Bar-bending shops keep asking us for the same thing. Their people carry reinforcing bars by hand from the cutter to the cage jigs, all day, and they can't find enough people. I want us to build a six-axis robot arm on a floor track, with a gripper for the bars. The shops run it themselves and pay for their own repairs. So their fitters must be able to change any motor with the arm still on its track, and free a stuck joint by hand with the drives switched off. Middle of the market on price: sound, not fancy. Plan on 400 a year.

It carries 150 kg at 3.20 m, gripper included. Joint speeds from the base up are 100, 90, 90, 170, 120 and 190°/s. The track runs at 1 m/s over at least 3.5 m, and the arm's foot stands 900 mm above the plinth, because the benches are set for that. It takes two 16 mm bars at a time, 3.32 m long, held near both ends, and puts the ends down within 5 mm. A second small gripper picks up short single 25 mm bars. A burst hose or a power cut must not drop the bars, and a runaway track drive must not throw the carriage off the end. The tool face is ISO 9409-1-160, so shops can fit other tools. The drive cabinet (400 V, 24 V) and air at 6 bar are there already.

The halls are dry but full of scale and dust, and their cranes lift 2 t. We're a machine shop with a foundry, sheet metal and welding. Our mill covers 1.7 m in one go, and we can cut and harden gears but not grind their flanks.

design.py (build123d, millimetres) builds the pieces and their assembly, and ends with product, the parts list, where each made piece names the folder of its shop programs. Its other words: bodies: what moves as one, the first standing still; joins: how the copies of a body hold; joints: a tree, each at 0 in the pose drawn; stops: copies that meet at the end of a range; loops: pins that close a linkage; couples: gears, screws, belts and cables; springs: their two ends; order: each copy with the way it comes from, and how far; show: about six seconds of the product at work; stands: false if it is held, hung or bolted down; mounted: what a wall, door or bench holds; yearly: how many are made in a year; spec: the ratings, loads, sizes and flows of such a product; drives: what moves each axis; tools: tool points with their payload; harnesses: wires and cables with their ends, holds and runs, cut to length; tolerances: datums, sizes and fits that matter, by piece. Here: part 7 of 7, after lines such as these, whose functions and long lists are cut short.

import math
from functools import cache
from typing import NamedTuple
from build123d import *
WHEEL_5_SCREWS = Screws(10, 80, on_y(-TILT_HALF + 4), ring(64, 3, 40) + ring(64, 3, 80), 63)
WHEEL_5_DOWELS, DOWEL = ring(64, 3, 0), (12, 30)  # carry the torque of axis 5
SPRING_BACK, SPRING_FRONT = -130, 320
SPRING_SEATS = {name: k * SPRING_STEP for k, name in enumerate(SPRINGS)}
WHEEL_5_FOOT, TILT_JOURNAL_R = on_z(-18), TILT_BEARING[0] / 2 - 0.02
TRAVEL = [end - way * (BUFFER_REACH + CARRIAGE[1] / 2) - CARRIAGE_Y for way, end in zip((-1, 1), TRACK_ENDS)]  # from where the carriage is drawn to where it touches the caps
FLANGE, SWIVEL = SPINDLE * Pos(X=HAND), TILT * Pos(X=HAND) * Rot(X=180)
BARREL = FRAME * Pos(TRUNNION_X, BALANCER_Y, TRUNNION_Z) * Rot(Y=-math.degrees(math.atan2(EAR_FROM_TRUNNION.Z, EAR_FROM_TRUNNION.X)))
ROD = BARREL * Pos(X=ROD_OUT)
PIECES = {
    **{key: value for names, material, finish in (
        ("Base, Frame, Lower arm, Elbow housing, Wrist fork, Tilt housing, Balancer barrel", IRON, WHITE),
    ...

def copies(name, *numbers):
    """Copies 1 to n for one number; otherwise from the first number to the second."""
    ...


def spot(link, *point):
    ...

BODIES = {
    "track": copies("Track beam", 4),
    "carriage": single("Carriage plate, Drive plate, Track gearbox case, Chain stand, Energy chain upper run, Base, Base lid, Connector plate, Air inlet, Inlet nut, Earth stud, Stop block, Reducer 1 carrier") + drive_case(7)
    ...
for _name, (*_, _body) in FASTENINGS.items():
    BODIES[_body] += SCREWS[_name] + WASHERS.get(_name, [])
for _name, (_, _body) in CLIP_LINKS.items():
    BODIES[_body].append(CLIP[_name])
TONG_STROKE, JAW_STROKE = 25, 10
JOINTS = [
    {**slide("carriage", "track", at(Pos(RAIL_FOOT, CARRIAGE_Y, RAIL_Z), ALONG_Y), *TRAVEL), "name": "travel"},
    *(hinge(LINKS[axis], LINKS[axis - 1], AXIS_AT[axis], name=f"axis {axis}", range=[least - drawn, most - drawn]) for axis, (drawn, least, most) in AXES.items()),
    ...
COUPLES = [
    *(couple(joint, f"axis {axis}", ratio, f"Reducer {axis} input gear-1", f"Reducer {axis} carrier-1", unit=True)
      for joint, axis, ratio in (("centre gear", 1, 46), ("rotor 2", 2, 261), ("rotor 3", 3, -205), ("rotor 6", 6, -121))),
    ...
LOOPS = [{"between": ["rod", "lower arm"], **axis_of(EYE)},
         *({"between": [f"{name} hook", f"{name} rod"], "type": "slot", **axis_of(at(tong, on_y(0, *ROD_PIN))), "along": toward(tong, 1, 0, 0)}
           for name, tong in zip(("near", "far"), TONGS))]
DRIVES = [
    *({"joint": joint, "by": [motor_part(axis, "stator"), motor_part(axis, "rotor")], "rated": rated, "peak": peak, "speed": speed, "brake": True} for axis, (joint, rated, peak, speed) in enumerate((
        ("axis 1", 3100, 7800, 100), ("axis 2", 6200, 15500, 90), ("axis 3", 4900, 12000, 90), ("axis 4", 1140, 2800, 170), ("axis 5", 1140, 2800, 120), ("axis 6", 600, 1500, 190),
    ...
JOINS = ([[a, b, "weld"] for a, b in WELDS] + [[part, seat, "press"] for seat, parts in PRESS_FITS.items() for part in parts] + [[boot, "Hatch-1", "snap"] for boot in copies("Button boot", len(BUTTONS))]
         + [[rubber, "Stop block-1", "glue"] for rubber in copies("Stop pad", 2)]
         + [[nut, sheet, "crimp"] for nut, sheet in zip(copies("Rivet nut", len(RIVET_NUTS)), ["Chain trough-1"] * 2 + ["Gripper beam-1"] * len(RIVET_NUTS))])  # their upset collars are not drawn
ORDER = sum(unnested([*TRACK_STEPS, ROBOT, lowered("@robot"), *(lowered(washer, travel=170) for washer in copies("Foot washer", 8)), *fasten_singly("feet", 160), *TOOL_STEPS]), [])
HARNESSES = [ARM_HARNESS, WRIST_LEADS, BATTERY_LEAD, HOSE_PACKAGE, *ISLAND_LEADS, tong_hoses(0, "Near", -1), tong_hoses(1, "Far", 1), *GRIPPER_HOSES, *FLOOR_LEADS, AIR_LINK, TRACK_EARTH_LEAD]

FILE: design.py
TOLERANCES = {  # the three dowels of axis 5 all carry torque, so their holes are held to close positions
    **{name: {"features": [{"at": spot(face.location, x, y, -8), "d": DOWEL[0], "position": 0.015} for x, y in WHEEL_5_DOWELS]}
       for name, face in (("Tilt housing", WHEEL_5_SCREWS.face), ("Axis 5 wheel", WHEEL_5_FOOT.reverse()))},
    "together": [["Base", "Stop block"]]}

product = {
    "name": "Six-axis industrial robot, 150 kg at 3.20 m, on a floor track",
    "yearly": 400,
    "pieces": PIECES,
    "bodies": BODIES,
    "joins": JOINS,
    "joints": JOINTS,
    "loops": LOOPS,
    "couples": COUPLES,
    "drives": DRIVES,
    "stops": [{"joint": "travel", "at": end, "between": ["Carriage plate-1", f"Track buffer cap-{k}"]} for end, k in zip(TRAVEL, (1, 3))],
    "springs": [{"copy": f"{name} spring-1", "from": ["rod", spot(ROD, SPRING_BACK + seat, 0, 0)], "to": ["barrel", spot(BARREL, SPRING_FRONT + seat, 0, 0)]} for name, seat in SPRING_SEATS.items()],
    "tools": [{"on": "Tool flange-1", "at": spot(FLANGE, 0, 0, 0), "payload_kg": 150}],
    "harnesses": HARNESSES,
    "tolerances": TOLERANCES,
    "order": ORDER,
    "show": [
        {"move": {"axis 2": -15, "axis 3": -15, "axis 5": -30}, "seconds": 0.8},
        {"move": {"travel": 900, "axis 1": 170, "axis 4": -30, "axis 6": 30}, "seconds": 1.8},
        {"move": {"axis 2": 30, "axis 3": -15, "axis 4": 0, "axis 5": 15, "axis 6": 0}, "seconds": 0.9},
        {"move": {"near rod": TONG_STROKE, "far rod": TONG_STROKE, "upper jaw": JAW_STROKE, "lower jaw": JAW_STROKE}, "seconds": 0.4},
        {"move": {"travel": 0, "axis 1": 0, "axis 2": 0, "axis 3": 0, "axis 5": 0}, "seconds": 1.8},
        {"move": {"near rod": 0, "far rod": 0, "upper jaw": 0, "lower jaw": 0}, "seconds": 0.4}],
    "stands": False,
    "mounted": copies("Floor plate", 12),
    "spec": {"grams": 1280000 + 3000000},
}
